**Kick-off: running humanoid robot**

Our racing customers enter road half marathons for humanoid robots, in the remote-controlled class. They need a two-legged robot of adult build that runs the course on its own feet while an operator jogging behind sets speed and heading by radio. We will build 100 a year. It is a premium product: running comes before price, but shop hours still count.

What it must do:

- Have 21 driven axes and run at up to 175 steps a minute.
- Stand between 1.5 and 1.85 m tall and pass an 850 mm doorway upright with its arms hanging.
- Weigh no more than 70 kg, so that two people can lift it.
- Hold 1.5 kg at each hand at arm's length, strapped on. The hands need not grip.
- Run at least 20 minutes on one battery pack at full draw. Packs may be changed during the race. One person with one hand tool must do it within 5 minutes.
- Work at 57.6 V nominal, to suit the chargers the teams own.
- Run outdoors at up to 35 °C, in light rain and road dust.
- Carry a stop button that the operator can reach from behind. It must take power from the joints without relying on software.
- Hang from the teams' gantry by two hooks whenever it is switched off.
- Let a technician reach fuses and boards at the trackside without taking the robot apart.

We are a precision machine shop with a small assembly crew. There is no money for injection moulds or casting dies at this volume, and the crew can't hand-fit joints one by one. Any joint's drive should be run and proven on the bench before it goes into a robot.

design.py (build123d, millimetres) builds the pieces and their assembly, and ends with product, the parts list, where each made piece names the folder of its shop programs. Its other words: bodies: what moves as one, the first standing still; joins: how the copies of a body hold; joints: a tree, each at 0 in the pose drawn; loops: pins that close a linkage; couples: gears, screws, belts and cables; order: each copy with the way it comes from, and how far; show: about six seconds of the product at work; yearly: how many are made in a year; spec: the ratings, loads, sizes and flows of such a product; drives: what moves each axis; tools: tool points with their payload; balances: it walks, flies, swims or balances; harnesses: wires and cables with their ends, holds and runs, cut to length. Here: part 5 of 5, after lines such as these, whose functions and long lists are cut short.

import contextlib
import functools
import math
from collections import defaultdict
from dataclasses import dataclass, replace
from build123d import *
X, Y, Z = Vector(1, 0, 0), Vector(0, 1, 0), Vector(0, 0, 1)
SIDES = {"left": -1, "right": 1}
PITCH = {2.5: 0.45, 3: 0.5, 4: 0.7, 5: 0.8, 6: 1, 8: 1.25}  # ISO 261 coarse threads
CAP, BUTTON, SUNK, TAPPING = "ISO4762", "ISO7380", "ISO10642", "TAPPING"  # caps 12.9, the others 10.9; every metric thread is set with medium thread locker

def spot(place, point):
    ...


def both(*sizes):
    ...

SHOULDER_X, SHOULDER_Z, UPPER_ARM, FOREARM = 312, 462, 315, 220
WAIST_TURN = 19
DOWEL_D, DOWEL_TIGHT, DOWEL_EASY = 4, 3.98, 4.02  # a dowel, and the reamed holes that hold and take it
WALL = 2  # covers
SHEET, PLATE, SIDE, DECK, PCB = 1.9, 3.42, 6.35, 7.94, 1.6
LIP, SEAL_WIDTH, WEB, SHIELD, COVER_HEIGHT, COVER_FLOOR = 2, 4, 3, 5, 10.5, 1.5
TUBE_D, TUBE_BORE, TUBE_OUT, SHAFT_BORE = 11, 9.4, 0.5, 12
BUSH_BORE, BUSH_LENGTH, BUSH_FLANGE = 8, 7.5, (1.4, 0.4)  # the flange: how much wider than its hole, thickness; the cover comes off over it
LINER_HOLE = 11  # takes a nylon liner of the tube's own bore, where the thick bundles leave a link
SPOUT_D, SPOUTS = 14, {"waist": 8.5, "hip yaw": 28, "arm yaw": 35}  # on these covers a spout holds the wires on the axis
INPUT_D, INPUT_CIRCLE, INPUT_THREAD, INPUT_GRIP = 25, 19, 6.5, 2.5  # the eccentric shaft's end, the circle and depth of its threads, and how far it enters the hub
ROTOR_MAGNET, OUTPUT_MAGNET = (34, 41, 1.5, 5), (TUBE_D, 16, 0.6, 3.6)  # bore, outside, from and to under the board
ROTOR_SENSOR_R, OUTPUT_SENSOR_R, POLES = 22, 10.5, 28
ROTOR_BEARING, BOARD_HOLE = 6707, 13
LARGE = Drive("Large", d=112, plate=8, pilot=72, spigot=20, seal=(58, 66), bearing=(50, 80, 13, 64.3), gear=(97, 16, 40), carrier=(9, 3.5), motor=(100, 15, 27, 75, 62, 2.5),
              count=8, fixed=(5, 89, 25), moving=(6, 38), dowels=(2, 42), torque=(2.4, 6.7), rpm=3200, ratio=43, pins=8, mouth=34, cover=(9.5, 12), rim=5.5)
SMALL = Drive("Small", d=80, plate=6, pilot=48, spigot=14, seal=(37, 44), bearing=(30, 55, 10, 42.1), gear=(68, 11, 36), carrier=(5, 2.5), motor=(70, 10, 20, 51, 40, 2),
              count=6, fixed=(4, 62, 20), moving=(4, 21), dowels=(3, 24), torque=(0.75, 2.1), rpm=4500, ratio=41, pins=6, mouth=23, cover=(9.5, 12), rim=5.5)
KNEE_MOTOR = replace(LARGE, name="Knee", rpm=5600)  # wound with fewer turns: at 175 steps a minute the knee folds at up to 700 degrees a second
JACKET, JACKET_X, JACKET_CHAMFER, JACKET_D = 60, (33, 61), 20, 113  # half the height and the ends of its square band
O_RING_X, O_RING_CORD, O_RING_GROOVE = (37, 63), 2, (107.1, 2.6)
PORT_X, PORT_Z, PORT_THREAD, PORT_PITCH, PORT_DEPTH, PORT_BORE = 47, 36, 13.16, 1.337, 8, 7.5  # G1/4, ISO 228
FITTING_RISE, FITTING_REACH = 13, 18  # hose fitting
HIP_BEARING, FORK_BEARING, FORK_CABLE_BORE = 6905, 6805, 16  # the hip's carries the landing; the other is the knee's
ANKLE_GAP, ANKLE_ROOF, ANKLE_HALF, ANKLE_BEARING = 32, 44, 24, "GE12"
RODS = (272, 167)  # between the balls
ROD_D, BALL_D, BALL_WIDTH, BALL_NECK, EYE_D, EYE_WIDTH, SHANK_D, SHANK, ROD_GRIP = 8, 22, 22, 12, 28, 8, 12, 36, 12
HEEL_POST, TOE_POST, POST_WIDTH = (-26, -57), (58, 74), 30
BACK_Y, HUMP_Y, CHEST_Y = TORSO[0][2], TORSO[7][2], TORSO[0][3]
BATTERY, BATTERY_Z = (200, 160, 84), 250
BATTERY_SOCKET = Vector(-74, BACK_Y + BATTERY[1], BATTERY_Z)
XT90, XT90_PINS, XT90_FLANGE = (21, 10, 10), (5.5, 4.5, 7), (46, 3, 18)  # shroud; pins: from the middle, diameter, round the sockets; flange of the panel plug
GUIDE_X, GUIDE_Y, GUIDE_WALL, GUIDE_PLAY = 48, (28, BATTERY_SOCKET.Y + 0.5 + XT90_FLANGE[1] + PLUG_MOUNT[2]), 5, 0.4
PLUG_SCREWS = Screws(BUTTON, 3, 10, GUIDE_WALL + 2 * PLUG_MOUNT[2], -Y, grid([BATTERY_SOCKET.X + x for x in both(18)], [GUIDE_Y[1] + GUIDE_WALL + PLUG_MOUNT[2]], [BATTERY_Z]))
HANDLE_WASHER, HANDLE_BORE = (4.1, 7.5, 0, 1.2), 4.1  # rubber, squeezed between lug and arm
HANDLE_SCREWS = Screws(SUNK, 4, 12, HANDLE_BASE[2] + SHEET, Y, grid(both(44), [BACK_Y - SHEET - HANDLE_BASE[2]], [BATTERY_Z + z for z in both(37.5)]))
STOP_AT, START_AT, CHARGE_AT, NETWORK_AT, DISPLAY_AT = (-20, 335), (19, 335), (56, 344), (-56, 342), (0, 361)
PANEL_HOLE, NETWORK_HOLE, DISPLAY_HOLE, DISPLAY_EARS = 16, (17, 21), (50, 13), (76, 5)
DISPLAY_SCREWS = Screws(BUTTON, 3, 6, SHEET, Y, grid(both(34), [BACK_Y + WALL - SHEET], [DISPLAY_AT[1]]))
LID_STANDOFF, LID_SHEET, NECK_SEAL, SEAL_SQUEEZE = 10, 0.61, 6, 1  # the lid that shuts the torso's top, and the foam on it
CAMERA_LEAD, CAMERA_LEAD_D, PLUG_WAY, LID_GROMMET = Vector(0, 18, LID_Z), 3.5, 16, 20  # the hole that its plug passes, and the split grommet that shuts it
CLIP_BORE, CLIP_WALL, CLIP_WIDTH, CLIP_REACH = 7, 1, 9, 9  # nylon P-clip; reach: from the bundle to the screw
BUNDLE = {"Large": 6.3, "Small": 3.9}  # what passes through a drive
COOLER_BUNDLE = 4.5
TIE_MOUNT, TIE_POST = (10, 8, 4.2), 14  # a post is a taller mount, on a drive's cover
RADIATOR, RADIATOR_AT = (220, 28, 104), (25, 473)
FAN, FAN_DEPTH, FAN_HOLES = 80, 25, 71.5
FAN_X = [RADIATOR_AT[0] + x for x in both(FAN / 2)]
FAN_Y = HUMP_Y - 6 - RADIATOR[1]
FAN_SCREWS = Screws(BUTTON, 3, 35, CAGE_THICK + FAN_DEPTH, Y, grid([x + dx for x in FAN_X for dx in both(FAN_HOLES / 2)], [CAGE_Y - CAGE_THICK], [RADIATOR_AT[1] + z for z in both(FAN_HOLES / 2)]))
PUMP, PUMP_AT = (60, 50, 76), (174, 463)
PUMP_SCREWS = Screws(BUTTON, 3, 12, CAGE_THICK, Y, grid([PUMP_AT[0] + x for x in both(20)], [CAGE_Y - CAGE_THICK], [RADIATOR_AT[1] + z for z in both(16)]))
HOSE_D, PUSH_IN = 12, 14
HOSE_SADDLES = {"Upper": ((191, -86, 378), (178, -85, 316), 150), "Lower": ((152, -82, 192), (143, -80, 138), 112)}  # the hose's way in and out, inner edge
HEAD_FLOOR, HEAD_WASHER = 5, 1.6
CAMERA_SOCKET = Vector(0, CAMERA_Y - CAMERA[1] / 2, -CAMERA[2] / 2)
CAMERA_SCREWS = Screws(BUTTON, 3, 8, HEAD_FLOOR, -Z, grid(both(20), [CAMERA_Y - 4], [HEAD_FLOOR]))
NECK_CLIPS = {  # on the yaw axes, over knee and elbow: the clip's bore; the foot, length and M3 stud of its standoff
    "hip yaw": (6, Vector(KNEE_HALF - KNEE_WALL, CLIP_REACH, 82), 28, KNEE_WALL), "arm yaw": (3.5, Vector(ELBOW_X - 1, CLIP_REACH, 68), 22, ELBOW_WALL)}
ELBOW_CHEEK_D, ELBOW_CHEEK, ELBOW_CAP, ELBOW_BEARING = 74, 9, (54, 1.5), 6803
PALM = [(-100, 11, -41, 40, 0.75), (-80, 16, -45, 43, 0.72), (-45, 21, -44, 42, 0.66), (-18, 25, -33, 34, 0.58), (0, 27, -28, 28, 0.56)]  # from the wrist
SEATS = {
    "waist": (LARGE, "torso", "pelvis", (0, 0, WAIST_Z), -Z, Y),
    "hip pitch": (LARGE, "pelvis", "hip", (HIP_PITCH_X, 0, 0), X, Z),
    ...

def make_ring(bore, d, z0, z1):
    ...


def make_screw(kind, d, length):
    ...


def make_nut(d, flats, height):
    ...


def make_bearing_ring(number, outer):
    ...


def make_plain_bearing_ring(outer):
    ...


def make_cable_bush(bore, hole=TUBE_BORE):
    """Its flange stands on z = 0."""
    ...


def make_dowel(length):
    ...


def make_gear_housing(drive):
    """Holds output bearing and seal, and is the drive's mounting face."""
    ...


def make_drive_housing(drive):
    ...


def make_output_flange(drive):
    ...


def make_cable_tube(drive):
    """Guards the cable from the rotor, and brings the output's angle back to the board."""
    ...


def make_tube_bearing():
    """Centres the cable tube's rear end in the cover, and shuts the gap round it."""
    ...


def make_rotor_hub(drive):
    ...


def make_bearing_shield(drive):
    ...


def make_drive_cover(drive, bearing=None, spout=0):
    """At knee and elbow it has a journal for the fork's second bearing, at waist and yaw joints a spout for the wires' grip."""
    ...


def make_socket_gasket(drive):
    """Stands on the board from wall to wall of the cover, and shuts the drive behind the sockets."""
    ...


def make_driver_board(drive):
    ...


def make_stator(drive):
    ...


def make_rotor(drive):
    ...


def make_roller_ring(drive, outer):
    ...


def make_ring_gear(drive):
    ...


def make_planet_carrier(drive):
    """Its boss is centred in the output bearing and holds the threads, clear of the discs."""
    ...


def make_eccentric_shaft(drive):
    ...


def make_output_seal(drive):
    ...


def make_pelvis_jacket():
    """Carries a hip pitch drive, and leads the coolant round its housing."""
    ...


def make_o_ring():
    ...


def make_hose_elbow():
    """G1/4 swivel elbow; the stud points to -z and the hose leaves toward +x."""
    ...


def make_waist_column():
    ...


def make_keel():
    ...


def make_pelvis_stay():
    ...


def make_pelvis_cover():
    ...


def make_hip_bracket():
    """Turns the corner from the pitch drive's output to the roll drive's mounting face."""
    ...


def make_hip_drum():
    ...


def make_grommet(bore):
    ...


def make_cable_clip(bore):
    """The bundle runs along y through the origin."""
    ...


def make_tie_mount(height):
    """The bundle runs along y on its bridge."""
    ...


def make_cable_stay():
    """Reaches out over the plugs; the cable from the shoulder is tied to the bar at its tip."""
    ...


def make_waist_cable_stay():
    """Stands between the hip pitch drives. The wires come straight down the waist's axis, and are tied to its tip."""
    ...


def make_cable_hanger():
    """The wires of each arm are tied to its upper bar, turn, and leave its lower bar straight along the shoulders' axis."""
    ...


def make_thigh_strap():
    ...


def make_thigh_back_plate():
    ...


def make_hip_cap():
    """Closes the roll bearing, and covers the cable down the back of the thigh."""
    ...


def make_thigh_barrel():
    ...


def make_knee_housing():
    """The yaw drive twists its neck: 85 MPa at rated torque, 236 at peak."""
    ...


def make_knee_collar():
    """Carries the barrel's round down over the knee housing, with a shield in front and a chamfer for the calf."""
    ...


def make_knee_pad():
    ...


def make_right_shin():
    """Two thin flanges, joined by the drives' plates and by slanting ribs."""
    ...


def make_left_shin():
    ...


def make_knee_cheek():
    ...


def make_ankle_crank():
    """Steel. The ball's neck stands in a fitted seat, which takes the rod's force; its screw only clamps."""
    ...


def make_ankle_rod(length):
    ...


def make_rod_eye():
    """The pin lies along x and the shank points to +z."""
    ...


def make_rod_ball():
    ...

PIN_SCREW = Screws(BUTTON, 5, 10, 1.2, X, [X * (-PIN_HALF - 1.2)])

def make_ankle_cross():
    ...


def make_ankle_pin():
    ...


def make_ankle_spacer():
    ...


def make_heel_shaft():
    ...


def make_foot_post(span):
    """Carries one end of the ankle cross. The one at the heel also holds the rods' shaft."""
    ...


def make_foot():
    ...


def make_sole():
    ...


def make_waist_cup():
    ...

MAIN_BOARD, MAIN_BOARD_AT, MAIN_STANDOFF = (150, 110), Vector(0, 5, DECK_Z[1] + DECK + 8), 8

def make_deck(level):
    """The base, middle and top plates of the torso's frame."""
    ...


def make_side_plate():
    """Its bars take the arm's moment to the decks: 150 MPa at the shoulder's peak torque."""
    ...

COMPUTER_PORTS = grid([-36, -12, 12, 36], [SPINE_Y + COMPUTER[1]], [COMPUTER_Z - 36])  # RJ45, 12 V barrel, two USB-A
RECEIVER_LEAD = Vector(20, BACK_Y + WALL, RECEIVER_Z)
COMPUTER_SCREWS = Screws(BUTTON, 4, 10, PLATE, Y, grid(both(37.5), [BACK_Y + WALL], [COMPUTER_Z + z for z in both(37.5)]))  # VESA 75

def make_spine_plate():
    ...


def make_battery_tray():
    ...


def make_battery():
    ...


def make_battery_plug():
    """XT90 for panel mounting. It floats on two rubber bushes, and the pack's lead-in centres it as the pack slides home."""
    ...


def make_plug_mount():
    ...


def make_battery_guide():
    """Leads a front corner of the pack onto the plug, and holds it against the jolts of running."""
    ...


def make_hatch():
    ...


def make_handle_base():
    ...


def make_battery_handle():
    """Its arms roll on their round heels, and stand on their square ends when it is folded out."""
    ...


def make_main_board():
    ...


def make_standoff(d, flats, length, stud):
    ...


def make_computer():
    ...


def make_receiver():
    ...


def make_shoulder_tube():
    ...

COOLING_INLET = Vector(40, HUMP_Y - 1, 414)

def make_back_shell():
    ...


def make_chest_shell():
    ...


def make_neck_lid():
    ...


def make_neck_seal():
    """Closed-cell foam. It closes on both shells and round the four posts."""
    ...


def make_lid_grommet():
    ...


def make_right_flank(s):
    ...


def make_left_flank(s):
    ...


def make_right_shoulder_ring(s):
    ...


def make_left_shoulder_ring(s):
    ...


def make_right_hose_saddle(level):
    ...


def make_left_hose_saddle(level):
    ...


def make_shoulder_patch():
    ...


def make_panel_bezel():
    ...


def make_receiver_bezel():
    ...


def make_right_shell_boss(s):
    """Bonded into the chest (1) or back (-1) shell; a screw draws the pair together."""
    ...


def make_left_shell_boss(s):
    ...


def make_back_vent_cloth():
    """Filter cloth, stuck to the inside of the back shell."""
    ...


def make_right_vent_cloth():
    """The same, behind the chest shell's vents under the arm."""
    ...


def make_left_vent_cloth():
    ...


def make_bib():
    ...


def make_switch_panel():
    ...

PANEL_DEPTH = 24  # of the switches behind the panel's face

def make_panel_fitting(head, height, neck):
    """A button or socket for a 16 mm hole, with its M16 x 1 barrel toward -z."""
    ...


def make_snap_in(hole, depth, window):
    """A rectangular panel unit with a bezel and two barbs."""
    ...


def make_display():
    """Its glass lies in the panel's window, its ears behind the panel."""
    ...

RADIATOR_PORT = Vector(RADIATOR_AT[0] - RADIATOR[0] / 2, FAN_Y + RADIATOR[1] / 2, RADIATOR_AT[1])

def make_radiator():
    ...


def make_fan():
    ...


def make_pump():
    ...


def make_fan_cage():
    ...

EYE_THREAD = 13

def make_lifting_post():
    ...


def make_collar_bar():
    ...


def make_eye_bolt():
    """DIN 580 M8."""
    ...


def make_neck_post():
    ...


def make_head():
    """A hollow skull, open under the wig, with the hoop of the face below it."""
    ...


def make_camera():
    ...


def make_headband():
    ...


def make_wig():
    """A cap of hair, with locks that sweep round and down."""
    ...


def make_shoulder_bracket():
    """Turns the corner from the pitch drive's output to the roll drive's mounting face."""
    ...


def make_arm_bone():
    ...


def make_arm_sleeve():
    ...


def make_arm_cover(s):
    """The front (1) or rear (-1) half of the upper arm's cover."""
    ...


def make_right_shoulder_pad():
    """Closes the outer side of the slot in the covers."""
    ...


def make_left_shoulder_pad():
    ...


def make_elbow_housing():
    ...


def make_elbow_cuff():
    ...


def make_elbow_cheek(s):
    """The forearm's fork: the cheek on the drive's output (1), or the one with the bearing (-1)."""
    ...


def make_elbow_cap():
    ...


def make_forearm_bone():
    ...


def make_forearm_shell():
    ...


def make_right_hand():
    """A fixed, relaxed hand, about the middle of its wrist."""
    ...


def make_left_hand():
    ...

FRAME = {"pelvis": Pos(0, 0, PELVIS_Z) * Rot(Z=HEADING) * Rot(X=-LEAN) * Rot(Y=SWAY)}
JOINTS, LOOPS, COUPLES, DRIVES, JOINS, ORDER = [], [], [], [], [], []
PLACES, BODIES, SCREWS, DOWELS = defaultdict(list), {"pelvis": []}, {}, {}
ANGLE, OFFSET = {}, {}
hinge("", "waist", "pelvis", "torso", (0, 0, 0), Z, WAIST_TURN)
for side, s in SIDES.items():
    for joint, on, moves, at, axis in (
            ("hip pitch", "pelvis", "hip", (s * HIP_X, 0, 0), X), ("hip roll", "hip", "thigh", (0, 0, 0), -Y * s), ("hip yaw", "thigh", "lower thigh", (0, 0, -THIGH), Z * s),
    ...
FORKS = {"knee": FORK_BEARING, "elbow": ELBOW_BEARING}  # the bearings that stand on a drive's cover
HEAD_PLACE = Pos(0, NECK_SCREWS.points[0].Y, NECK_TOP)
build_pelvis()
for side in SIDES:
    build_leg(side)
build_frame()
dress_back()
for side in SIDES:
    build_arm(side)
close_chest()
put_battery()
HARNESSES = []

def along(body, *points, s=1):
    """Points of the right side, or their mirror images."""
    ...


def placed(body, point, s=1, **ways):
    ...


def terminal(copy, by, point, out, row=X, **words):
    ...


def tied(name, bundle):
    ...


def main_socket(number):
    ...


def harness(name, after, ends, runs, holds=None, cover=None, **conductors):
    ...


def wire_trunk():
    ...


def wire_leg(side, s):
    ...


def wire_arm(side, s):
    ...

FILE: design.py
def wire_torso():
    on, back = functools.partial(along, "torso"), BACK_Y + WALL - SHEET + PANEL_DEPTH
    behind = lambda at, y=back: (at[0], y, at[1])
    port = lambda k, by: terminal("Computer-1", by, COMPUTER_PORTS[k], Y)
    cups = terminal("Battery plug-1", "solder", (BATTERY_SOCKET.X, GUIDE_Y[1] + GUIDE_WALL, BATTERY_Z), Y, pitch=2 * XT90_PINS[0])  # soldered and sleeved on the bench
    harness("battery", "Battery plug-1", {"pack": cups, "main": main_socket(1) | {"after": "@middle deck"}},
            [["pack", 105, *on((-62, 86, 253), (-34, 82, 274)), "tie", 150, *on((-36, 66, 366), (-58, 30, 378)), "main"]],
            {"tie": tied("battery", 12.4) | {"after": "@middle deck"}},
            wires=[["GND", "pack.1", "main.1", "AWG8 black silicone", 36], ["PACK", "pack.2", "main.2", "AWG8 red silicone", 36]])
    harness("panel", "@spine", {"main": main_socket(10), "stop": terminal("Stop button-1", "solder", behind(STOP_AT), Y, pitch=6), "power": terminal("Power button-1", "solder", behind(START_AT), Y, pitch=6),
                                "gauge": terminal("Display-1", "lead", behind(DISPLAY_AT, back - PANEL_DEPTH / 2), Y, pitch=2.5)},
            [["main", 42, *on((36, -46, 352)), "fork"], ["fork", 70, *on((0, -60, 350), (-18, -64, 338)), "stop"], ["fork", 38, *on((18, -64, 342)), "power"], ["fork", 48, *on((4, -72, 361)), "gauge"]],
            {"fork": placed("torso", (24, -58, 358), along=Vector(-1, -1, 0))},
            wires=[[net, f"main.{pin}", to, f"AWG22 {colour} silicone", amps] for pin, (net, to, colour, amps) in enumerate((
                ("+12V", "stop.1", "yellow", 0.2), ("COILS", "stop.2", "yellow", 0.2), ("GND", "gauge.1", "black", 0.02), ("VLOGIC", "gauge.2", "red", 0.02),
                ("VLOGIC", "power.1", "orange", 0.8), ("VFUSED", "power.2", "orange", 0.8)), 1)])
    harness("charger", "@spine", {"socket": terminal("Charge socket-1", "solder", behind(CHARGE_AT), Y, pitch=6), "main": main_socket(11)},
            [["socket", 85, *on((60, -66, 334), (56, -84, 320)), "tie", 165, *on((-16, -80, 326), (-58, -30, 368)), "main"]],
            {"tie": tied("charger", 4.8)}, "twisted",
            wires=[["GND", "socket.1", "main.1", "AWG18 black silicone", 4], ["CHARGE", "socket.2", "main.2", "AWG18 red silicone", 4]])
    harness("computer supply", "@spine", {"main": main_socket(7), "computer": port(1, "barrel")}, [["main", 130, *on((1, -38, 365), (-6, -8, 412)), "computer"]], cover="twisted",
            wires=[["+12V", "main.1", "computer.1", "AWG20 yellow silicone", 1.3], ["GND", "main.2", "computer.2", "AWG20 black silicone", 1.3]])
    for name, after, a, b, route, kind, d, amps in (
            ("network", "@spine", terminal("Network socket-1", "RJ45", behind(NETWORK_AT), Y), port(0, "RJ45"), [140, *on((-54, -30, 358), (-42, -8, 410))], "slim Cat6 patch cable", 3.8, 0.1),
            ("computer link", "@spine", main_socket(8), port(2, "USB-A"), [120, *on((16, -34, 378), (14, -8, 412))], "USB cable", 3.5, 0.1)):
        harness(name, after, {"a": a, "b": b}, [["a", *route, "b"]], cables=[{"kind": kind, "d": d, "from": "a", "to": "b", "amps": amps}])
    harness("camera", "@head", {"a": terminal("Depth camera-1", "USB-C", spot(HEAD_PLACE, CAMERA_SOCKET), -Y), "b": port(3, "USB-A")},
            [["a", 100, *on(CAMERA_LEAD + Z * 60), "grommet", 66, *on(CAMERA_LEAD - Z * 20), "tie", 148, *on((8, 36, 476), (28, 26, 438)), "b"]],
            {"grommet": {"by": "Lid grommet-1", "after": "Lid grommet-1", **placed("torso", CAMERA_LEAD, along=-Z)}, "tie": {"tie": "Cable hanger-1", **placed("torso", (0, 0, 512), along=-Z)}},
            cables=[{"kind": "USB cable", "d": CAMERA_LEAD_D, "from": "a", "to": "b", "amps": 0.4}])
    harness("receiver", "@spine", {"main": main_socket(12), "receiver": terminal("Receiver-1", "lead", RECEIVER_LEAD, Y, pitch=1.5)},
            [["main", 275, *on((58, -50, 365), (66, -80, 420), (64, -84, 520), (30, -84, 540)), "receiver"]], cover="twisted",
            wires=[[net, f"main.{pin}", f"receiver.{pin}", f"AWG24 {colour}", 0.1] for pin, (net, colour) in enumerate((("+12V", "red"), ("GND", "black"), ("SBUS", "white")), 1)])
    low, y = RADIATOR_AT[1] - FAN / 2, FAN_Y - FAN_DEPTH / 2
    units = {"left fan": ("Fan-1", (FAN_X[0] + 24, y, low + 0.1), 0.17), "right fan": ("Fan-2", (FAN_X[1], y, low + 0.1), 0.17), "pump": ("Pump-1", (PUMP_AT[0] - 10, y, PUMP_AT[1] - PUMP[2] / 2), 0.85)}
    harness("cooler", "@cooler", {"main": main_socket(9) | {"fitted_in_place": True}} | {end: terminal(copy, "lead", at, -Z, pitch=1.6) for end, (copy, at, _) in units.items()},
            [["main", 155, *on((66, -34, 372), (48, -80, 390), (41, -104, 396)), "grommet", 165, *on((30, -146, 400), (-8, -142, 378), (-30, -150, 388), (-10, -160, 402)), "fork"],
             ["fork", 28, "left fan"], ["fork", 85, *on((52, y, 410)), "right fan"], ["fork", 116, *on((50, y, 404)), "tie", 73, *on((150, y, 404)), "pump"]],
            {"grommet": {"by": "Cooler grommet-1", **placed("torso", COOLING_INLET + Y * 2, along=-Y)}, "fork": placed("torso", (2, y, 408), along=X),
             "tie": tied("pump", 3.6)}, "braid",
            wires=[[net, f"main.{2 * k + pin}", f"{end}.{pin}", f"AWG24 {colour}", amps] for k, (end, (_, _, amps)) in enumerate(units.items()) for pin, net, colour in ((1, "+12V", "red"), (2, "GND", "black"))])


def lay_hoses():
    """Pump, right hip jacket, left hip jacket, radiator."""
    hose = [{"kind": f"white PU hose {HOSE_D}x8", "d": HOSE_D, "from": "a", "to": "b"}]
    elbow = lambda s, front: {"on": f"Hose elbow-{2 + s + front}", "by": "fitting", **placed("pelvis", (PORT_X, (JACKET + FITTING_RISE) * (1 if front else -1), PORT_Z - FITTING_REACH), s, out=-Z)}
    for (side, s), copy, x in zip(SIDES.items(), ("Radiator-1", "Pump-1"), (RADIATOR_PORT.X - 16, PUMP_AT[0] + PUMP[0] / 2 + 10)):
        holds = {level: {"by": f"{side.capitalize()} {level.lower()} hose saddle-1", **placed("torso", (Vector(top) + Vector(bottom)) / 2, s, along=Vector(bottom) - Vector(top))} for level, (top, bottom, _) in HOSE_SADDLES.items()}
        bow = along("torso", (252, -122, 452), (214, -92, 408)) if s > 0 else along("torso", (-165, -134, 470), (-200, -100, 428))
        harness(f"{side} hose, {'flow' if s > 0 else 'return'}", "Bib-1", {"a": terminal(copy, "fitting", (x, RADIATOR_PORT.Y, RADIATOR_PORT.Z), X * s, Z), "b": elbow(s, False)},
                [["a", 220, *bow, "Upper", 188, "Lower", 380, *along("torso", (139, -86, 100), s=s), *along("pelvis", (140, -116, 30), (104, -112, -52), (56, -82, -34), s=s), "b"]], holds, cables=hose)
    harness("hose between the hips", "Pelvis cover-1", {"a": elbow(-1, True), "b": elbow(1, True)}, [["a", 180, *along("pelvis", (-40, 74, -18), (0, 75, -42), (40, 74, -18)), "b"]], cables=hose)


wire_trunk()
for side, s in SIDES.items():
    wire_leg(side, s)
    wire_arm(side, s)
wire_torso()
lay_hoses()

def copies(name, piece):
    return [place * piece for place in PLACES[name]]


if __name__ == "__main__":
    assembly = Compound(children=[
        *copies("Large drive housing", make_drive_housing(LARGE)),  # Large drive housing
        *copies("Large gear housing", make_gear_housing(LARGE)),  # Large gear housing
        *copies("Large output flange", make_output_flange(LARGE)),  # Large output flange
        *copies("Large cable tube", make_cable_tube(LARGE)),  # Large cable tube
        *copies("Large rotor hub", make_rotor_hub(LARGE)),  # Large rotor hub
        *copies("Large bearing shield", make_bearing_shield(LARGE)),  # Large bearing shield
        *copies("Large drive cover", make_drive_cover(LARGE)),  # Large drive cover
        *copies("Large driver board", make_driver_board(LARGE)),  # Large driver board
        *copies("Large stator", make_stator(LARGE)),  # Large stator
        *copies("Large rotor", make_rotor(LARGE)),  # Large rotor
        *copies("Large roller bearing outer ring", make_roller_ring(LARGE, True)),  # Large roller bearing outer ring
        *copies("Large roller bearing inner ring", make_roller_ring(LARGE, False)),  # Large roller bearing inner ring
        *copies("Large ring gear", make_ring_gear(LARGE)),  # Large ring gear
        *copies("Large planet carrier", make_planet_carrier(LARGE)),  # Large planet carrier
        *copies("Large eccentric shaft", make_eccentric_shaft(LARGE)),  # Large eccentric shaft
        *copies("Large socket gasket", make_socket_gasket(LARGE)),  # Large socket gasket
        *copies("Large output seal", make_output_seal(LARGE)),  # Large output seal
        *copies("Small drive housing", make_drive_housing(SMALL)),  # Small drive housing
        *copies("Small gear housing", make_gear_housing(SMALL)),  # Small gear housing
        *copies("Small output flange", make_output_flange(SMALL)),  # Small output flange
        *copies("Small cable tube", make_cable_tube(SMALL)),  # Small cable tube
        *copies("Small rotor hub", make_rotor_hub(SMALL)),  # Small rotor hub
        *copies("Small bearing shield", make_bearing_shield(SMALL)),  # Small bearing shield
        *copies("Small drive cover", make_drive_cover(SMALL)),  # Small drive cover
        *copies("Small driver board", make_driver_board(SMALL)),  # Small driver board
        *copies("Small stator", make_stator(SMALL)),  # Small stator
        *copies("Small rotor", make_rotor(SMALL)),  # Small rotor
        *copies("Small roller bearing outer ring", make_roller_ring(SMALL, True)),  # Small roller bearing outer ring
        *copies("Small roller bearing inner ring", make_roller_ring(SMALL, False)),  # Small roller bearing inner ring
        *copies("Small ring gear", make_ring_gear(SMALL)),  # Small ring gear
        *copies("Small planet carrier", make_planet_carrier(SMALL)),  # Small planet carrier
        *copies("Small eccentric shaft", make_eccentric_shaft(SMALL)),  # Small eccentric shaft
        *copies("Small socket gasket", make_socket_gasket(SMALL)),  # Small socket gasket
        *copies("Small output seal", make_output_seal(SMALL)),  # Small output seal
        *copies("Knee drive cover", make_drive_cover(LARGE, FORK_BEARING)),  # Knee drive cover
        *copies("Elbow drive cover", make_drive_cover(SMALL, ELBOW_BEARING)),  # Elbow drive cover
        *copies("Waist drive cover", make_drive_cover(LARGE, spout=SPOUTS["waist"])),  # Waist drive cover
        *copies("Hip yaw drive cover", make_drive_cover(LARGE, spout=SPOUTS["hip yaw"])),  # Hip yaw drive cover
        *copies("Arm yaw drive cover", make_drive_cover(SMALL, spout=SPOUTS["arm yaw"])),  # Arm yaw drive cover
        *copies("Waist column", make_waist_column()),  # Waist column
        *copies("Hip bracket", make_hip_bracket()),  # Hip bracket
        *copies("Thigh strap", make_thigh_strap()),  # Thigh strap
        *copies("Thigh back plate", make_thigh_back_plate()),  # Thigh back plate
        *copies("Thigh barrel", make_thigh_barrel()),  # Thigh barrel
        *copies("Knee housing", make_knee_housing()),  # Knee housing
        *copies("Left shin", make_left_shin()),  # Left shin
        *copies("Right shin", make_right_shin()),  # Right shin
        *copies("Knee cheek", make_knee_cheek()),  # Knee cheek
        *copies("Ankle crank", make_ankle_crank()),  # Ankle crank
        *copies("Foot", make_foot()),  # Foot
        *copies("Shoulder bracket", make_shoulder_bracket()),  # Shoulder bracket
        *copies("Arm bone", make_arm_bone()),  # Arm bone
        *copies("Elbow housing", make_elbow_housing()),  # Elbow housing
        *copies("Heel post", make_foot_post(HEEL_POST)),  # Heel post
        *copies("Toe post", make_foot_post(TOE_POST)),  # Toe post
        *copies("Driven elbow cheek", make_elbow_cheek(1)),  # Driven elbow cheek
        *copies("Idle elbow cheek", make_elbow_cheek(-1)),  # Idle elbow cheek
        *copies("Pelvis jacket", make_pelvis_jacket()),  # Pelvis jacket
        *copies("Keel", make_keel()),  # Keel
        *copies("Pelvis stay", make_pelvis_stay()),  # Pelvis stay
        *copies("Hip drum", make_hip_drum()),  # Hip drum
        *copies("Waist cup", make_waist_cup()),  # Waist cup
        *copies("Side plate", make_side_plate()),  # Side plate
        *copies("Spine plate", make_spine_plate()),  # Spine plate
        *copies("Shoulder tube", make_shoulder_tube()),  # Shoulder tube
        *copies("Battery handle", make_battery_handle()),  # Battery handle
        *copies("Handle base", make_handle_base()),  # Handle base
        *copies("Handle washer", make_ring(*HANDLE_WASHER)),  # Handle washer
        *copies("Lifting post", make_lifting_post()),  # Lifting post
        *copies("Collar bar", make_collar_bar()),  # Collar bar
        *copies("Neck post", make_neck_post()),  # Neck post
        *copies("Arm sleeve", make_arm_sleeve()),  # Arm sleeve
        *copies("Forearm bone", make_forearm_bone()),  # Forearm bone
        *copies("Ankle spacer", make_ankle_spacer()),  # Ankle spacer
        *copies("Base deck", make_deck(0)),  # Base deck
        *copies("Middle deck", make_deck(1)),  # Middle deck
        *copies("Top deck", make_deck(2)),  # Top deck
        *copies("Battery tray", make_battery_tray()),  # Battery tray
        *copies("Hatch", make_hatch()),  # Hatch
        *copies("Switch panel", make_switch_panel()),  # Switch panel
        *copies("Elbow cap", make_elbow_cap()),  # Elbow cap
        *copies("Long ankle rod", make_ankle_rod(RODS[0])),  # Long ankle rod
        *copies("Short ankle rod", make_ankle_rod(RODS[1])),  # Short ankle rod
        *copies("Ankle cross", make_ankle_cross()),  # Ankle cross
        *copies("Ankle pin", make_ankle_pin()),  # Ankle pin
        *copies("Heel shaft", make_heel_shaft()),  # Heel shaft
        *copies("Knee pad", make_knee_pad()),  # Knee pad
        *copies("Bib", make_bib()),  # Bib
        *copies("Main board", make_main_board()),  # Main board
        *copies("Back shell", make_back_shell()),  # Back shell
        *copies("Chest shell", make_chest_shell()),  # Chest shell
        *copies("Hip cap", make_hip_cap()),  # Hip cap
        *copies("Knee collar", make_knee_collar()),  # Knee collar
        *copies("Elbow cuff", make_elbow_cuff()),  # Elbow cuff
        *copies("Forearm shell", make_forearm_shell()),  # Forearm shell
        *copies("Fan cage", make_fan_cage()),  # Fan cage
        *copies("Head", make_head()),  # Head
        *copies("Front arm cover", make_arm_cover(1)),  # Front arm cover
        *copies("Rear arm cover", make_arm_cover(-1)),  # Rear arm cover
        *copies("Pelvis cover", make_pelvis_cover()),  # Pelvis cover
        *copies("Left shoulder pad", make_left_shoulder_pad()),  # Left shoulder pad
        *copies("Left hand", make_left_hand()),  # Left hand
        *copies("Left upper hose saddle", make_left_hose_saddle("Upper")),  # Left upper hose saddle
        *copies("Left lower hose saddle", make_left_hose_saddle("Lower")),  # Left lower hose saddle
        *copies("Right shoulder pad", make_right_shoulder_pad()),  # Right shoulder pad
        *copies("Right hand", make_right_hand()),  # Right hand
        *copies("Right upper hose saddle", make_right_hose_saddle("Upper")),  # Right upper hose saddle
        *copies("Right lower hose saddle", make_right_hose_saddle("Lower")),  # Right lower hose saddle
        *copies("Bearing 6707 inner ring", make_bearing_ring(6707, False)),  # Bearing 6707 inner ring
        *copies("Bearing 6707 outer ring", make_bearing_ring(6707, True)),  # Bearing 6707 outer ring
        *copies("Bearing 6803 inner ring", make_bearing_ring(6803, False)),  # Bearing 6803 inner ring
        *copies("Bearing 6803 outer ring", make_bearing_ring(6803, True)),  # Bearing 6803 outer ring
        *copies("Bearing 6805 inner ring", make_bearing_ring(6805, False)),  # Bearing 6805 inner ring
        *copies("Bearing 6805 outer ring", make_bearing_ring(6805, True)),  # Bearing 6805 outer ring
        *copies("Bearing 6905 inner ring", make_bearing_ring(6905, False)),  # Bearing 6905 inner ring
        *copies("Bearing 6905 outer ring", make_bearing_ring(6905, True)),  # Bearing 6905 outer ring
        *copies("Knee stator", make_stator(KNEE_MOTOR)),  # Knee stator
        *copies("Knee rotor", make_rotor(KNEE_MOTOR)),  # Knee rotor
        *copies("Tube bearing", make_tube_bearing()),  # Tube bearing
        *copies("Plug mount", make_plug_mount()),  # Plug mount
        *copies("Rotor encoder magnet", make_ring(*ROTOR_MAGNET)),  # Rotor encoder magnet
        *copies("Output encoder magnet", make_ring(*OUTPUT_MAGNET)),  # Output encoder magnet
        *copies("Dowel 4x12", make_dowel(12)),  # Dowel 4x12
        *copies("Dowel 4x16", make_dowel(16)),  # Dowel 4x16
        *copies("Dowel 4x24", make_dowel(24)),  # Dowel 4x24
        *copies("Jacket O-ring", make_o_ring()),  # Jacket O-ring
        *copies("Hose elbow", make_hose_elbow()),  # Hose elbow
        *copies("Grommet", make_grommet(CLIP_BORE)),  # Grommet
        *copies("Cooler grommet", make_grommet(COOLER_BUNDLE)),  # Cooler grommet
        *copies("Lid grommet", make_lid_grommet()),  # Lid grommet
        *copies("Rod end eye", make_rod_eye()),  # Rod end eye
        *copies("Rod end ball", make_rod_ball()),  # Rod end ball
        *copies("Rod lock nut", make_nut(ROD_D, 13, 4)),  # Rod lock nut
        *copies("Ankle washer", make_ring(5.3, 15, 0, PIN_SCREW.grip)),  # Ankle washer
        *copies("Sole", make_sole()),  # Sole
        *copies("Battery", make_battery()),  # Battery
        *copies("Computer", make_computer()),  # Computer
        *copies("Receiver", make_receiver()),  # Receiver
        *copies("Board standoff", make_standoff(3, 5.5, MAIN_STANDOFF, 6)),  # Board standoff
        *copies("Cage standoff", make_standoff(4, 7, BACK_Y - HUMP_Y, 6)),  # Cage standoff
        *copies("Stop button", make_panel_fitting(24, 14, 12)),  # Stop button
        *copies("Power button", make_panel_fitting(14, 4, 15)),  # Power button
        *copies("Charge socket", make_panel_fitting(27, 8, 18)),  # Charge socket
        *copies("Panel nut", make_nut(PANEL_HOLE, 19, 3)),  # Panel nut
        *copies("Network socket", make_snap_in(NETWORK_HOLE, PANEL_DEPTH, 12)),  # Network socket
        *copies("Display", make_display()),  # Display
        *copies("Radiator", make_radiator()),  # Radiator
        *copies("Fan", make_fan()),  # Fan
        *copies("Pump", make_pump()),  # Pump
        *copies("Eye bolt", make_eye_bolt()),  # Eye bolt
        *copies("Depth camera", make_camera()),  # Depth camera
        *copies("Headband", make_headband()),  # Headband
        *copies("Wig", make_wig()),  # Wig
        *copies("Shoulder patch", make_shoulder_patch()),  # Shoulder patch
        *copies("Receiver bezel", make_receiver_bezel()),  # Receiver bezel
        *copies("Panel bezel", make_panel_bezel()),  # Panel bezel
        *copies("Left back boss", make_left_shell_boss(-1)),  # Left back boss
        *copies("Left chest boss", make_left_shell_boss(1)),  # Left chest boss
        *copies("Right back boss", make_right_shell_boss(-1)),  # Right back boss
        *copies("Right chest boss", make_right_shell_boss(1)),  # Right chest boss
        *copies("Back vent cloth", make_back_vent_cloth()),  # Back vent cloth
        *copies("Left vent cloth", make_left_vent_cloth()),  # Left vent cloth
        *copies("Right vent cloth", make_right_vent_cloth()),  # Right vent cloth
        *copies("Cable clip", make_cable_clip(CLIP_BORE)),  # Cable clip
        *copies("Board post", make_ring(2, 6, 0, MAIN_STANDOFF)),  # Board post
        *copies("Head washer", make_ring(6.4, 12, 0, HEAD_WASHER)),  # Head washer
        *copies("Left back flank", make_left_flank(-1)),  # Left back flank
        *copies("Left back shoulder ring", make_left_shoulder_ring(-1)),  # Left back shoulder ring
        *copies("Left chest flank", make_left_flank(1)),  # Left chest flank
        *copies("Left chest shoulder ring", make_left_shoulder_ring(1)),  # Left chest shoulder ring
        *copies("Right back flank", make_right_flank(-1)),  # Right back flank
        *copies("Right back shoulder ring", make_right_shoulder_ring(-1)),  # Right back shoulder ring
        *copies("Right chest flank", make_right_flank(1)),  # Right chest flank
        *copies("Right chest shoulder ring", make_right_shoulder_ring(1)),  # Right chest shoulder ring
        *copies("Battery guide", make_battery_guide()),  # Battery guide
        *copies("Battery plug", make_battery_plug()),  # Battery plug
        *copies("Cable bush", make_cable_bush(BUSH_BORE)),  # Cable bush
        *copies("Cable liner", make_cable_bush(TUBE_BORE, LINER_HOLE)),  # Cable liner
        *copies("Standoff nut", make_nut(4, 7, 2)),  # Standoff nut
        *copies("Bearing GE12 inner ring", make_plain_bearing_ring(False)),  # Bearing GE12 inner ring
        *copies("Bearing GE12 outer ring", make_plain_bearing_ring(True)),  # Bearing GE12 outer ring
        *copies("Tie mount", make_tie_mount(TIE_MOUNT[2])),  # Tie mount
        *copies("Tie post", make_tie_mount(TIE_POST)),  # Tie post
        *copies("Cable stay", make_cable_stay()),  # Cable stay
        *copies("Waist cable stay", make_waist_cable_stay()),  # Waist cable stay
        *copies("Cable hanger", make_cable_hanger()),  # Cable hanger
        *copies("Large neck clip", make_cable_clip(NECK_CLIPS["hip yaw"][0])),  # Large neck clip
        *copies("Large clip standoff", make_standoff(3, 5.5, *NECK_CLIPS["hip yaw"][2:])),  # Large clip standoff
        *copies("Small neck clip", make_cable_clip(NECK_CLIPS["arm yaw"][0])),  # Small neck clip
        *copies("Small clip standoff", make_standoff(3, 5.5, *NECK_CLIPS["arm yaw"][2:])),  # Small clip standoff
        *copies("Neck lid", make_neck_lid()),  # Neck lid
        *copies("Neck seal", make_neck_seal()),  # Neck seal
        *copies("Lid standoff", make_standoff(3, 5.5, LID_STANDOFF, 6)),  # Lid standoff
        *copies("Large cable grip", make_cable_bush(BUNDLE["Large"] - 0.2)),  # Large cable grip
        *copies("Small cable grip", make_cable_bush(BUNDLE["Small"] - 0.2)),  # Small cable grip
        *copies("Countersunk screw M3x8", make_screw(SUNK, 3, 8)),  # Countersunk screw M3x8
        *copies("Countersunk screw M3x20", make_screw(SUNK, 3, 20)),  # Countersunk screw M3x20
        *copies("Countersunk screw M4x10", make_screw(SUNK, 4, 10)),  # Countersunk screw M4x10
        *copies("Countersunk screw M4x12", make_screw(SUNK, 4, 12)),  # Countersunk screw M4x12
        *copies("Countersunk screw M5x12", make_screw(SUNK, 5, 12)),  # Countersunk screw M5x12
        *copies("Cap screw M2.5x6", make_screw(CAP, 2.5, 6)),  # Cap screw M2.5x6
        *copies("Cap screw M2.5x12", make_screw(CAP, 2.5, 12)),  # Cap screw M2.5x12
        *copies("Cap screw M3x8", make_screw(CAP, 3, 8)),  # Cap screw M3x8
        *copies("Cap screw M4x16", make_screw(CAP, 4, 16)),  # Cap screw M4x16
        *copies("Cap screw M4x20", make_screw(CAP, 4, 20)),  # Cap screw M4x20
        *copies("Cap screw M4x25", make_screw(CAP, 4, 25)),  # Cap screw M4x25
        *copies("Cap screw M4x30", make_screw(CAP, 4, 30)),  # Cap screw M4x30
        *copies("Cap screw M5x14", make_screw(CAP, 5, 14)),  # Cap screw M5x14

        *copies("Cap screw M5x25", make_screw(CAP, 5, 25)),  # Cap screw M5x25
        *copies("Cap screw M6x16", make_screw(CAP, 6, 16)),  # Cap screw M6x16
        *copies("Cap screw M6x20", make_screw(CAP, 6, 20)),  # Cap screw M6x20
        *copies("Cap screw M6x30", make_screw(CAP, 6, 30)),  # Cap screw M6x30
        *copies("Cap screw M8x20", make_screw(CAP, 8, 20)),  # Cap screw M8x20
        *copies("Cap screw M8x30", make_screw(CAP, 8, 30)),  # Cap screw M8x30
        *copies("Button screw M3x5", make_screw(BUTTON, 3, 5)),  # Button screw M3x5
        *copies("Button screw M3x6", make_screw(BUTTON, 3, 6)),  # Button screw M3x6
        *copies("Button screw M3x8", make_screw(BUTTON, 3, 8)),  # Button screw M3x8
        *copies("Button screw M3x10", make_screw(BUTTON, 3, 10)),  # Button screw M3x10
        *copies("Button screw M3x12", make_screw(BUTTON, 3, 12)),  # Button screw M3x12
        *copies("Button screw M3x35", make_screw(BUTTON, 3, 35)),  # Button screw M3x35
        *copies("Button screw M4x8", make_screw(BUTTON, 4, 8)),  # Button screw M4x8
        *copies("Button screw M4x10", make_screw(BUTTON, 4, 10)),  # Button screw M4x10
        *copies("Button screw M4x12", make_screw(BUTTON, 4, 12)),  # Button screw M4x12
        *copies("Button screw M4x14", make_screw(BUTTON, 4, 14)),  # Button screw M4x14
        *copies("Button screw M5x10", make_screw(BUTTON, 5, 10)),  # Button screw M5x10
        *copies("Button screw M5x12", make_screw(BUTTON, 5, 12)),  # Button screw M5x12
        *copies("Button screw M6x16", make_screw(BUTTON, 6, 16)),  # Button screw M6x16
        *copies("Tapping screw 2.9x13", make_screw(TAPPING, 2.9, 13)),  # Tapping screw 2.9x13
        *copies("Tapping screw 2.9x16", make_screw(TAPPING, 2.9, 16)),  # Tapping screw 2.9x16
    ])

# ---------------------------------------------------------------- the product
AL7075, AL6061, AL5052, STEEL, STAINLESS = "aluminium 7075-T6", "aluminium 6061-T6", "aluminium 5052-H32", "alloy steel 42CrMo4", "stainless steel 303"
METAL, BLACK_METAL, HARD_COAT, SILVER, BLACK = "aluminium", "black anodised aluminium", "grey anodised aluminium", "#c9cccd paint", "black plastic"


def made(material, finish, *names):
    return {name: {"folder": name.lower().replace(" ", "_"), "material": material, "finish": finish} for name in names}


def bought(name, material, finish, grams, *threads):
    return {"bought": name, "material": material, "finish": finish, "grams": grams, **({"threads": list(threads)} if threads else {})}


def thread(d, start, end, male=False, pitch=None):
    return {"male": male, "d": d, "pitch": pitch or PITCH[d], "from": start, "to": end}


def threads_for(screws, depth):
    return [thread(screws.d, p + screws.way * screws.grip, p + screws.way * (screws.grip + depth)) for p in screws.points]


def standoff(d, length, stud, grams):
    return bought(f"hexagon standoff M{d} x {length} + {stud}, male-female", "brass", "nickel", grams, thread(d, Vector(), Z * -stud, True), thread(d, Z * length, Z * (length - 2 * d)))


def motor_unit(drive, stator, rotor):
    motor = f"frameless torque motor {drive.motor[0]} x {drive.motor[1]}, bore {drive.motor[4]}, {POLES} poles, {drive.torque[0]} N m, {drive.rpm} rpm at 57.6 V, with thermistor and solder pins"
    return {f"{drive.name} stator": bought(motor, "laminated silicon steel", "copper", stator),
            f"{drive.name} rotor": bought(motor, "steel ring with neodymium magnets", "nickel", rotor)}


def drive_units(drive, outer, inner, ring, carrier, shaft, seal):
    rollers = "crossed roller bearing {} x {} x {}, split outer ring".format(*drive.bearing)
    reducer = f"cycloidal reducer set {drive.gear[0]}, {drive.ratio}:1, {drive.ratio + 1} ring pins, two discs, hollow eccentric shaft with a tapped end"
    return {f"{drive.name} roller bearing outer ring": bought(rollers, "bearing steel", "ground steel", outer),
            f"{drive.name} roller bearing inner ring": bought(rollers, "bearing steel", "ground steel", inner),
            f"{drive.name} ring gear": bought(reducer, "steel", "blackened steel", ring, *threads_for(drive.fixed_screws, drive.gear[1]), *threads_for(drive.ring_screws, drive.gear[1])),
            f"{drive.name} planet carrier": bought(reducer, "steel", "steel", carrier, *threads_for(drive.moving_screws(0), sum(drive.carrier)), *threads_for(drive.flange_screws, sum(drive.carrier))),
            f"{drive.name} eccentric shaft": bought(reducer, "steel", "ground steel", shaft, *threads_for(drive.hub_screws, INPUT_THREAD)),
            f"{drive.name} output seal": bought("rotary shaft seal {} x {} x {}, NBR".format(*drive.seal, SEAL_WIDTH), "rubber NBR", "black rubber", seal)}


def stride(lead, seconds, flight=True):
    swing = {"hip pitch": (51, 5), "hip roll": (-4, -3), "hip yaw": (-2, -6), "knee": (55, 36), "ankle pitch": (22, 0),
             "shoulder pitch": (-48, 20), "shoulder roll": (21, 21), "arm yaw": (12, 12), "elbow": (100, 115)} if flight else {
        "hip pitch": (42, 30), "hip roll": (2, -2), "hip yaw": (0, 0), "knee": (112, 44), "ankle pitch": (10, 20),
        "shoulder pitch": (-15, -15), "shoulder roll": (26, 26), "arm yaw": (4, 4), "elbow": (92, 92)}
    angles = {f"{side} {joint}": pair[side != lead] for joint, pair in swing.items() for side in SIDES} | {"waist": -SIDES[lead] * WAIST_TURN * flight}
    return {"move": {joint: angle - ANGLE[joint] for joint, angle in angles.items()}, "seconds": seconds}


def cheer(seconds):
    """Arms up at the finish."""
    moment = stride("left", seconds)
    moment["move"].update({f"{side} {joint}": angle - ANGLE[f"{side} {joint}"] for side in SIDES for joint, angle in (("shoulder pitch", 150), ("shoulder roll", 40), ("arm yaw", -30), ("elbow", 30))})
    return moment


CADENCE = 150  # steps a minute
RUN = [stride(lead, 30 / CADENCE, flight) for lead in ("right", "left") for flight in (False, True)]
PANEL_THREAD = thread(PANEL_HOLE, Vector(), Z * -10, True, 1)

product = {
    "name": "Running humanoid robot",
    "yearly": 100,
    "pieces": {
        **made(AL7075, BLACK_METAL, "Large drive housing", "Small drive housing", "Large gear housing", "Small gear housing"),
        **made(AL7075, HARD_COAT, "Large output flange", "Small output flange"),
        **made(AL6061, METAL, "Large cable tube", "Large drive cover", "Small cable tube", "Small drive cover", "Knee drive cover", "Pelvis jacket", "Keel", "Pelvis stay", "Hip drum",
               "Waist cup", "Side plate", "Spine plate", "Shoulder tube", "Battery handle", "Lifting post", "Collar bar", "Neck post", "Arm sleeve", "Forearm bone", "Ankle spacer",
               "Middle deck", "Top deck", "Waist drive cover", "Hip yaw drive cover", "Arm yaw drive cover", "Handle base"),
        **made(AL7075, METAL, "Large rotor hub", "Small rotor hub", "Waist column", "Hip bracket", "Thigh strap", "Thigh back plate", "Thigh barrel", "Knee housing", "Left shin",
               "Right shin", "Knee cheek", "Foot", "Shoulder bracket", "Arm bone", "Elbow housing", "Heel post", "Toe post", "Driven elbow cheek", "Idle elbow cheek",
               "Base deck"),
        **made(AL6061, BLACK_METAL, "Large bearing shield", "Small bearing shield", "Elbow drive cover"),
        **made("FR4", "green", "Large driver board", "Small driver board", "Main board"),
        **made(AL5052, METAL, "Battery tray", "Hatch", "Switch panel", "Elbow cap", "Neck lid"),
        **made(STAINLESS, "stainless steel", "Long ankle rod", "Short ankle rod"),
        **made(STEEL, "nickel", "Ankle crank", "Ankle cross", "Ankle pin", "Heel shaft"),
        **made("acetal (POM)", BLACK, "Knee pad", "Tube bearing"),
        **made("silicone", "black rubber", "Large socket gasket", "Small socket gasket"),
        **made("foam", "black rubber", "Neck seal"),
        **made("PET", "#6a3f94 plastic", "Bib"),
        **made("ABS", SILVER, "Back shell", "Chest shell", "Panel bezel"),
        **made("PA12", SILVER, "Hip cap", "Knee collar", "Elbow cuff", "Forearm shell", "Fan cage", "Front arm cover", "Rear arm cover", "Receiver bezel"),
        **made("PA12", "dark grey paint", "Head"),
        **made("PA12", BLACK, "Pelvis cover", "Left shoulder pad", "Left hand", "Left upper hose saddle", "Left lower hose saddle", "Right shoulder pad", "Right hand",
               "Right upper hose saddle", "Right lower hose saddle", "Shoulder patch", "Left back boss", "Left chest boss", "Right back boss", "Right chest boss", "Left back flank",
               "Left back shoulder ring", "Left chest flank", "Left chest shoulder ring", "Right back flank", "Right back shoulder ring", "Right chest flank", "Right chest shoulder ring",
               "Battery guide", "Cable stay", "Waist cable stay", "Cable hanger"),
        **motor_unit(LARGE, 505, 177),
        **motor_unit(KNEE_MOTOR, 505, 177),
        **motor_unit(SMALL, 190, 72),
        **drive_units(LARGE, 157, 113, 472, 311, 25, 5),
        **drive_units(SMALL, 73, 47, 170, 101, 22, 3),
        **{name: {"bought": f"{screws.kind} {'' if screws.kind == TAPPING else 'M'}{screws.d:g}x{screws.length:g}"} for name, screws in SCREWS.items()},
        **{f"Bearing {number} {ring} ring": {"bought": f"BEARING {number}"} for number in FORKS.values() for ring in ("inner", "outer")},
        **{f"Bearing {HIP_BEARING} {ring} ring": bought("deep groove ball bearing 6905 2RS, 25 x 42 x 9, 4.3 kN static", "bearing steel", "ground steel", 21) for ring in ("inner", "outer")},
        **{f"Bearing {ROTOR_BEARING} {ring} ring": bought("thin-section ball bearing 6707 ZZ, 35 x 44 x 5, 6300 rpm", "bearing steel", "ground steel", 7.5) for ring in ("inner", "outer")},
        **{f"Bearing {ANKLE_BEARING} {ring} ring": bought("spherical plain bearing GE12, PTFE-lined, 12 x 22 x 10, 28 kN static", "bearing steel", "ground steel", 8.5) for ring in ("inner", "outer")},
        **{name: {"bought": f"ISO2338 {DOWEL_D}x{dowels.length:g}"} for name, dowels in DOWELS.items()},
        "Head washer": {"bought": "ISO7089 M6"},
        "Rod lock nut": {"bought": "ISO4035 M8"},
        "Standoff nut": {"bought": "ISO4035 M4"},
        "Jacket O-ring": {"bought": f"ORING {LARGE.body}x{O_RING_CORD}", "material": "rubber EPDM"},
        "Rotor encoder magnet": bought(f"radial {POLES}-pole ring magnet 41 x 34 x 3.5", "neodymium", "nickel", 10.8),
        "Output encoder magnet": bought("diametric ring magnet 16 x 11 x 3", "neodymium", "nickel", 2.4),
        "Hose elbow": bought("push-in swivel elbow G1/4 for 12 mm hose", "brass", "nickel", 24, thread(PORT_THREAD, Vector(), Z * -6, True, PORT_PITCH)),
        "Grommet": bought("rubber grommet, bore 7, for a 12 mm hole", "rubber", "black rubber", 1),
        "Cooler grommet": bought("rubber grommet, bore 4.5, for a 12 mm hole", "rubber", "black rubber", 1),
        "Lid grommet": bought(f"split rubber grommet, bore {CAMERA_LEAD_D}, for a {PLUG_WAY} mm hole", "rubber", "black rubber", 1.4),
        **{f"{size} cable grip": bought(f"rubber strain relief bush for a {d} mm cable and a 9.4 mm hole", "rubber", "black rubber", 0.4) for size, d in BUNDLE.items()},
        "Tie post": bought("self-adhesive stand-off cable tie mount 10 x 8 x 14", "PA6", BLACK, 1),
        "Cable bush": bought("nylon flanged cable bush, bore 8, for a 9.4 mm hole", "PA6", "white plastic", 0.2),
        "Cable liner": bought(f"nylon flanged cable bush, bore {TUBE_BORE}, for an {LINER_HOLE} mm hole", "PA6", "white plastic", 0.2),
        "Tie mount": bought("self-adhesive cable tie mount 10 x 8", "PA6", BLACK, 0.3),
        "Cable clip": bought("nylon P-clip 7 mm", "PA6", BLACK, 0.6),
        **{f"{SEATS[joint][0].name} neck clip": bought(f"nylon P-clip {bore} mm", "PA6", BLACK, 0.5) for joint, (bore, *_) in NECK_CLIPS.items()},
        "Handle washer": bought("rubber friction washer 4 x 7.5 x 1.2", "rubber EPDM", "black rubber", 0.1),
        "Rod end eye": bought("wide-angle female rod end M8, bore 8, 35 degrees of tilt", "steel", "zinc steel", 28, thread(ROD_D, Z * SHANK, Z * (SHANK - ROD_GRIP - 3))),
        "Rod end ball": bought("wide-angle female rod end M8, bore 8, 35 degrees of tilt", "bearing steel", "chrome", 36),
        "Ankle washer": bought("large washer DIN 9021 M5", "steel", "zinc steel", 1.5),
        "Sole": bought("running shoe sole, size 41", "foam", "#eceae2 rubber", 150),
        "Battery": bought("lithium-ion battery pack 57.6 V 15 Ah in an aluminium case, with protection board, thermistors and XT90 socket", "aluminium", "dark grey paint", 4900, *threads_for(HANDLE_SCREWS, 9)),
        "Battery plug": bought("panel-mount plug XT90, 45 A, with two M3 nuts", "PA6", "yellow plastic", 13, *threads_for(PLUG_SCREWS, XT90_FLANGE[1])),
        "Plug mount": bought("anti-vibration grommet M3 for a 7 mm hole in a 5 mm wall", "silicone", "black rubber", 0.4),
        "Computer": bought("embedded computer 12 V 15 W, VESA 75", "aluminium", "black anodised aluminium", 480, *threads_for(COMPUTER_SCREWS, 8)),
        "Receiver": bought("radio control receiver 2.4 GHz 12 V, SBUS", "ABS", BLACK, 20),
        "Depth camera": bought("stereo depth camera, USB 5 V 2 W", "aluminium", "black anodised aluminium", 60, *threads_for(CAMERA_SCREWS, 5)),
        "Board standoff": standoff(3, MAIN_STANDOFF, 6, 2),
        "Lid standoff": standoff(3, LID_STANDOFF, 6, 2.3),
        "Large clip standoff": standoff(3, *NECK_CLIPS["hip yaw"][2:], 6),
        "Small clip standoff": standoff(3, *NECK_CLIPS["arm yaw"][2:], 4.7),
        "Board post": bought("self-adhesive board support 6 x 8", "PA6", "white plastic", 0.3),
        "Cage standoff": standoff(4, BACK_Y - HUMP_Y, 6, 6),
        "Stop button": bought("emergency stop button 16 mm, 24 mm head, 1 NC, 24 V 1 A", "PA6", "#b3242a plastic", 16, PANEL_THREAD),
        "Power button": bought("latching metal push button 16 mm, 1 NO, 125 V 1 A", "stainless steel", "stainless steel", 14, PANEL_THREAD),
        "Charge socket": bought("circular socket GX16, 2 pins, 125 V 7 A, with dust cap", "zinc", "black rubber", 18, PANEL_THREAD),
        "Panel nut": bought("panel nut M16 x 1", "brass", "nickel", 3, thread(PANEL_HOLE, Vector(), Z * 3, pitch=1)),
        "Network socket": bought("snap-in RJ45 coupler", "ABS", BLACK, 9),
        "Display": bought("battery gauge 8 to 100 V, with two M3 nuts", "ABS", "dark grey plastic", 12, *threads_for(DISPLAY_SCREWS, DISPLAY_EARS[1])),
        "Radiator": bought("radiator for two 80 mm fans, 12 mm push-in inlet and 12 mm spigot", "aluminium", "black paint", 380, *threads_for(FAN_SCREWS, 8)),
        "Fan": bought("axial fan 80 x 80 x 25, 12 V 2 W", "PBT", BLACK, 80),
        "Pump": bought("coolant pump with reservoir 12 V 10 W, 4 l/min, 12 mm push-in ports", "acetal", "dark grey plastic", 330, *threads_for(PUMP_SCREWS, 8)),
        "Eye bolt": bought("eye bolt DIN 580 M8", "stainless steel", "stainless steel", 55, thread(8, Vector(), Z * -EYE_THREAD, True)),
        "Headband": bought("elastic sports headband", "fabric", "#d5d8e0 fabric", 25),
        "Wig": bought("short grey wig", "fabric", "#6b7074 fabric", 90),
        **{f"{place} vent cloth": bought("self-adhesive water-repellent filter cloth, 0.4 mm, cut to size", "fabric", "#26282a fabric", 0.3) for place in ("Back", "Left", "Right")},
    },
    "bodies": BODIES,
    "joins": JOINS,
    "joints": JOINTS,
    "loops": LOOPS,
    "couples": COUPLES,
    "drives": DRIVES,
    "harnesses": HARNESSES,
    "tools": [{"on": f"{side.capitalize()} hand-1", "at": spot(FRAME[f"{side} forearm"], Z * (PALM[1][0] - FOREARM)), "payload_kg": 1.5} for side in SIDES],  # the hands are fixed
    "order": ORDER,
    "balances": True,
    "show": [*RUN * 5, cheer(1.4), {"move": dict.fromkeys(ANGLE, 0), "seconds": 1}],
    "spec": {"grams": 55000,
             "volts": 57.6,
             "flows": [{"of": "water", "bar": 0.5, **dict(zip(("in", "out"), along("pelvis", *((PORT_X, y, PORT_Z - FITTING_REACH + 3) for y in both(s * (JACKET + FITTING_RISE))), s=s)))} for s in SIDES.values()]},
}
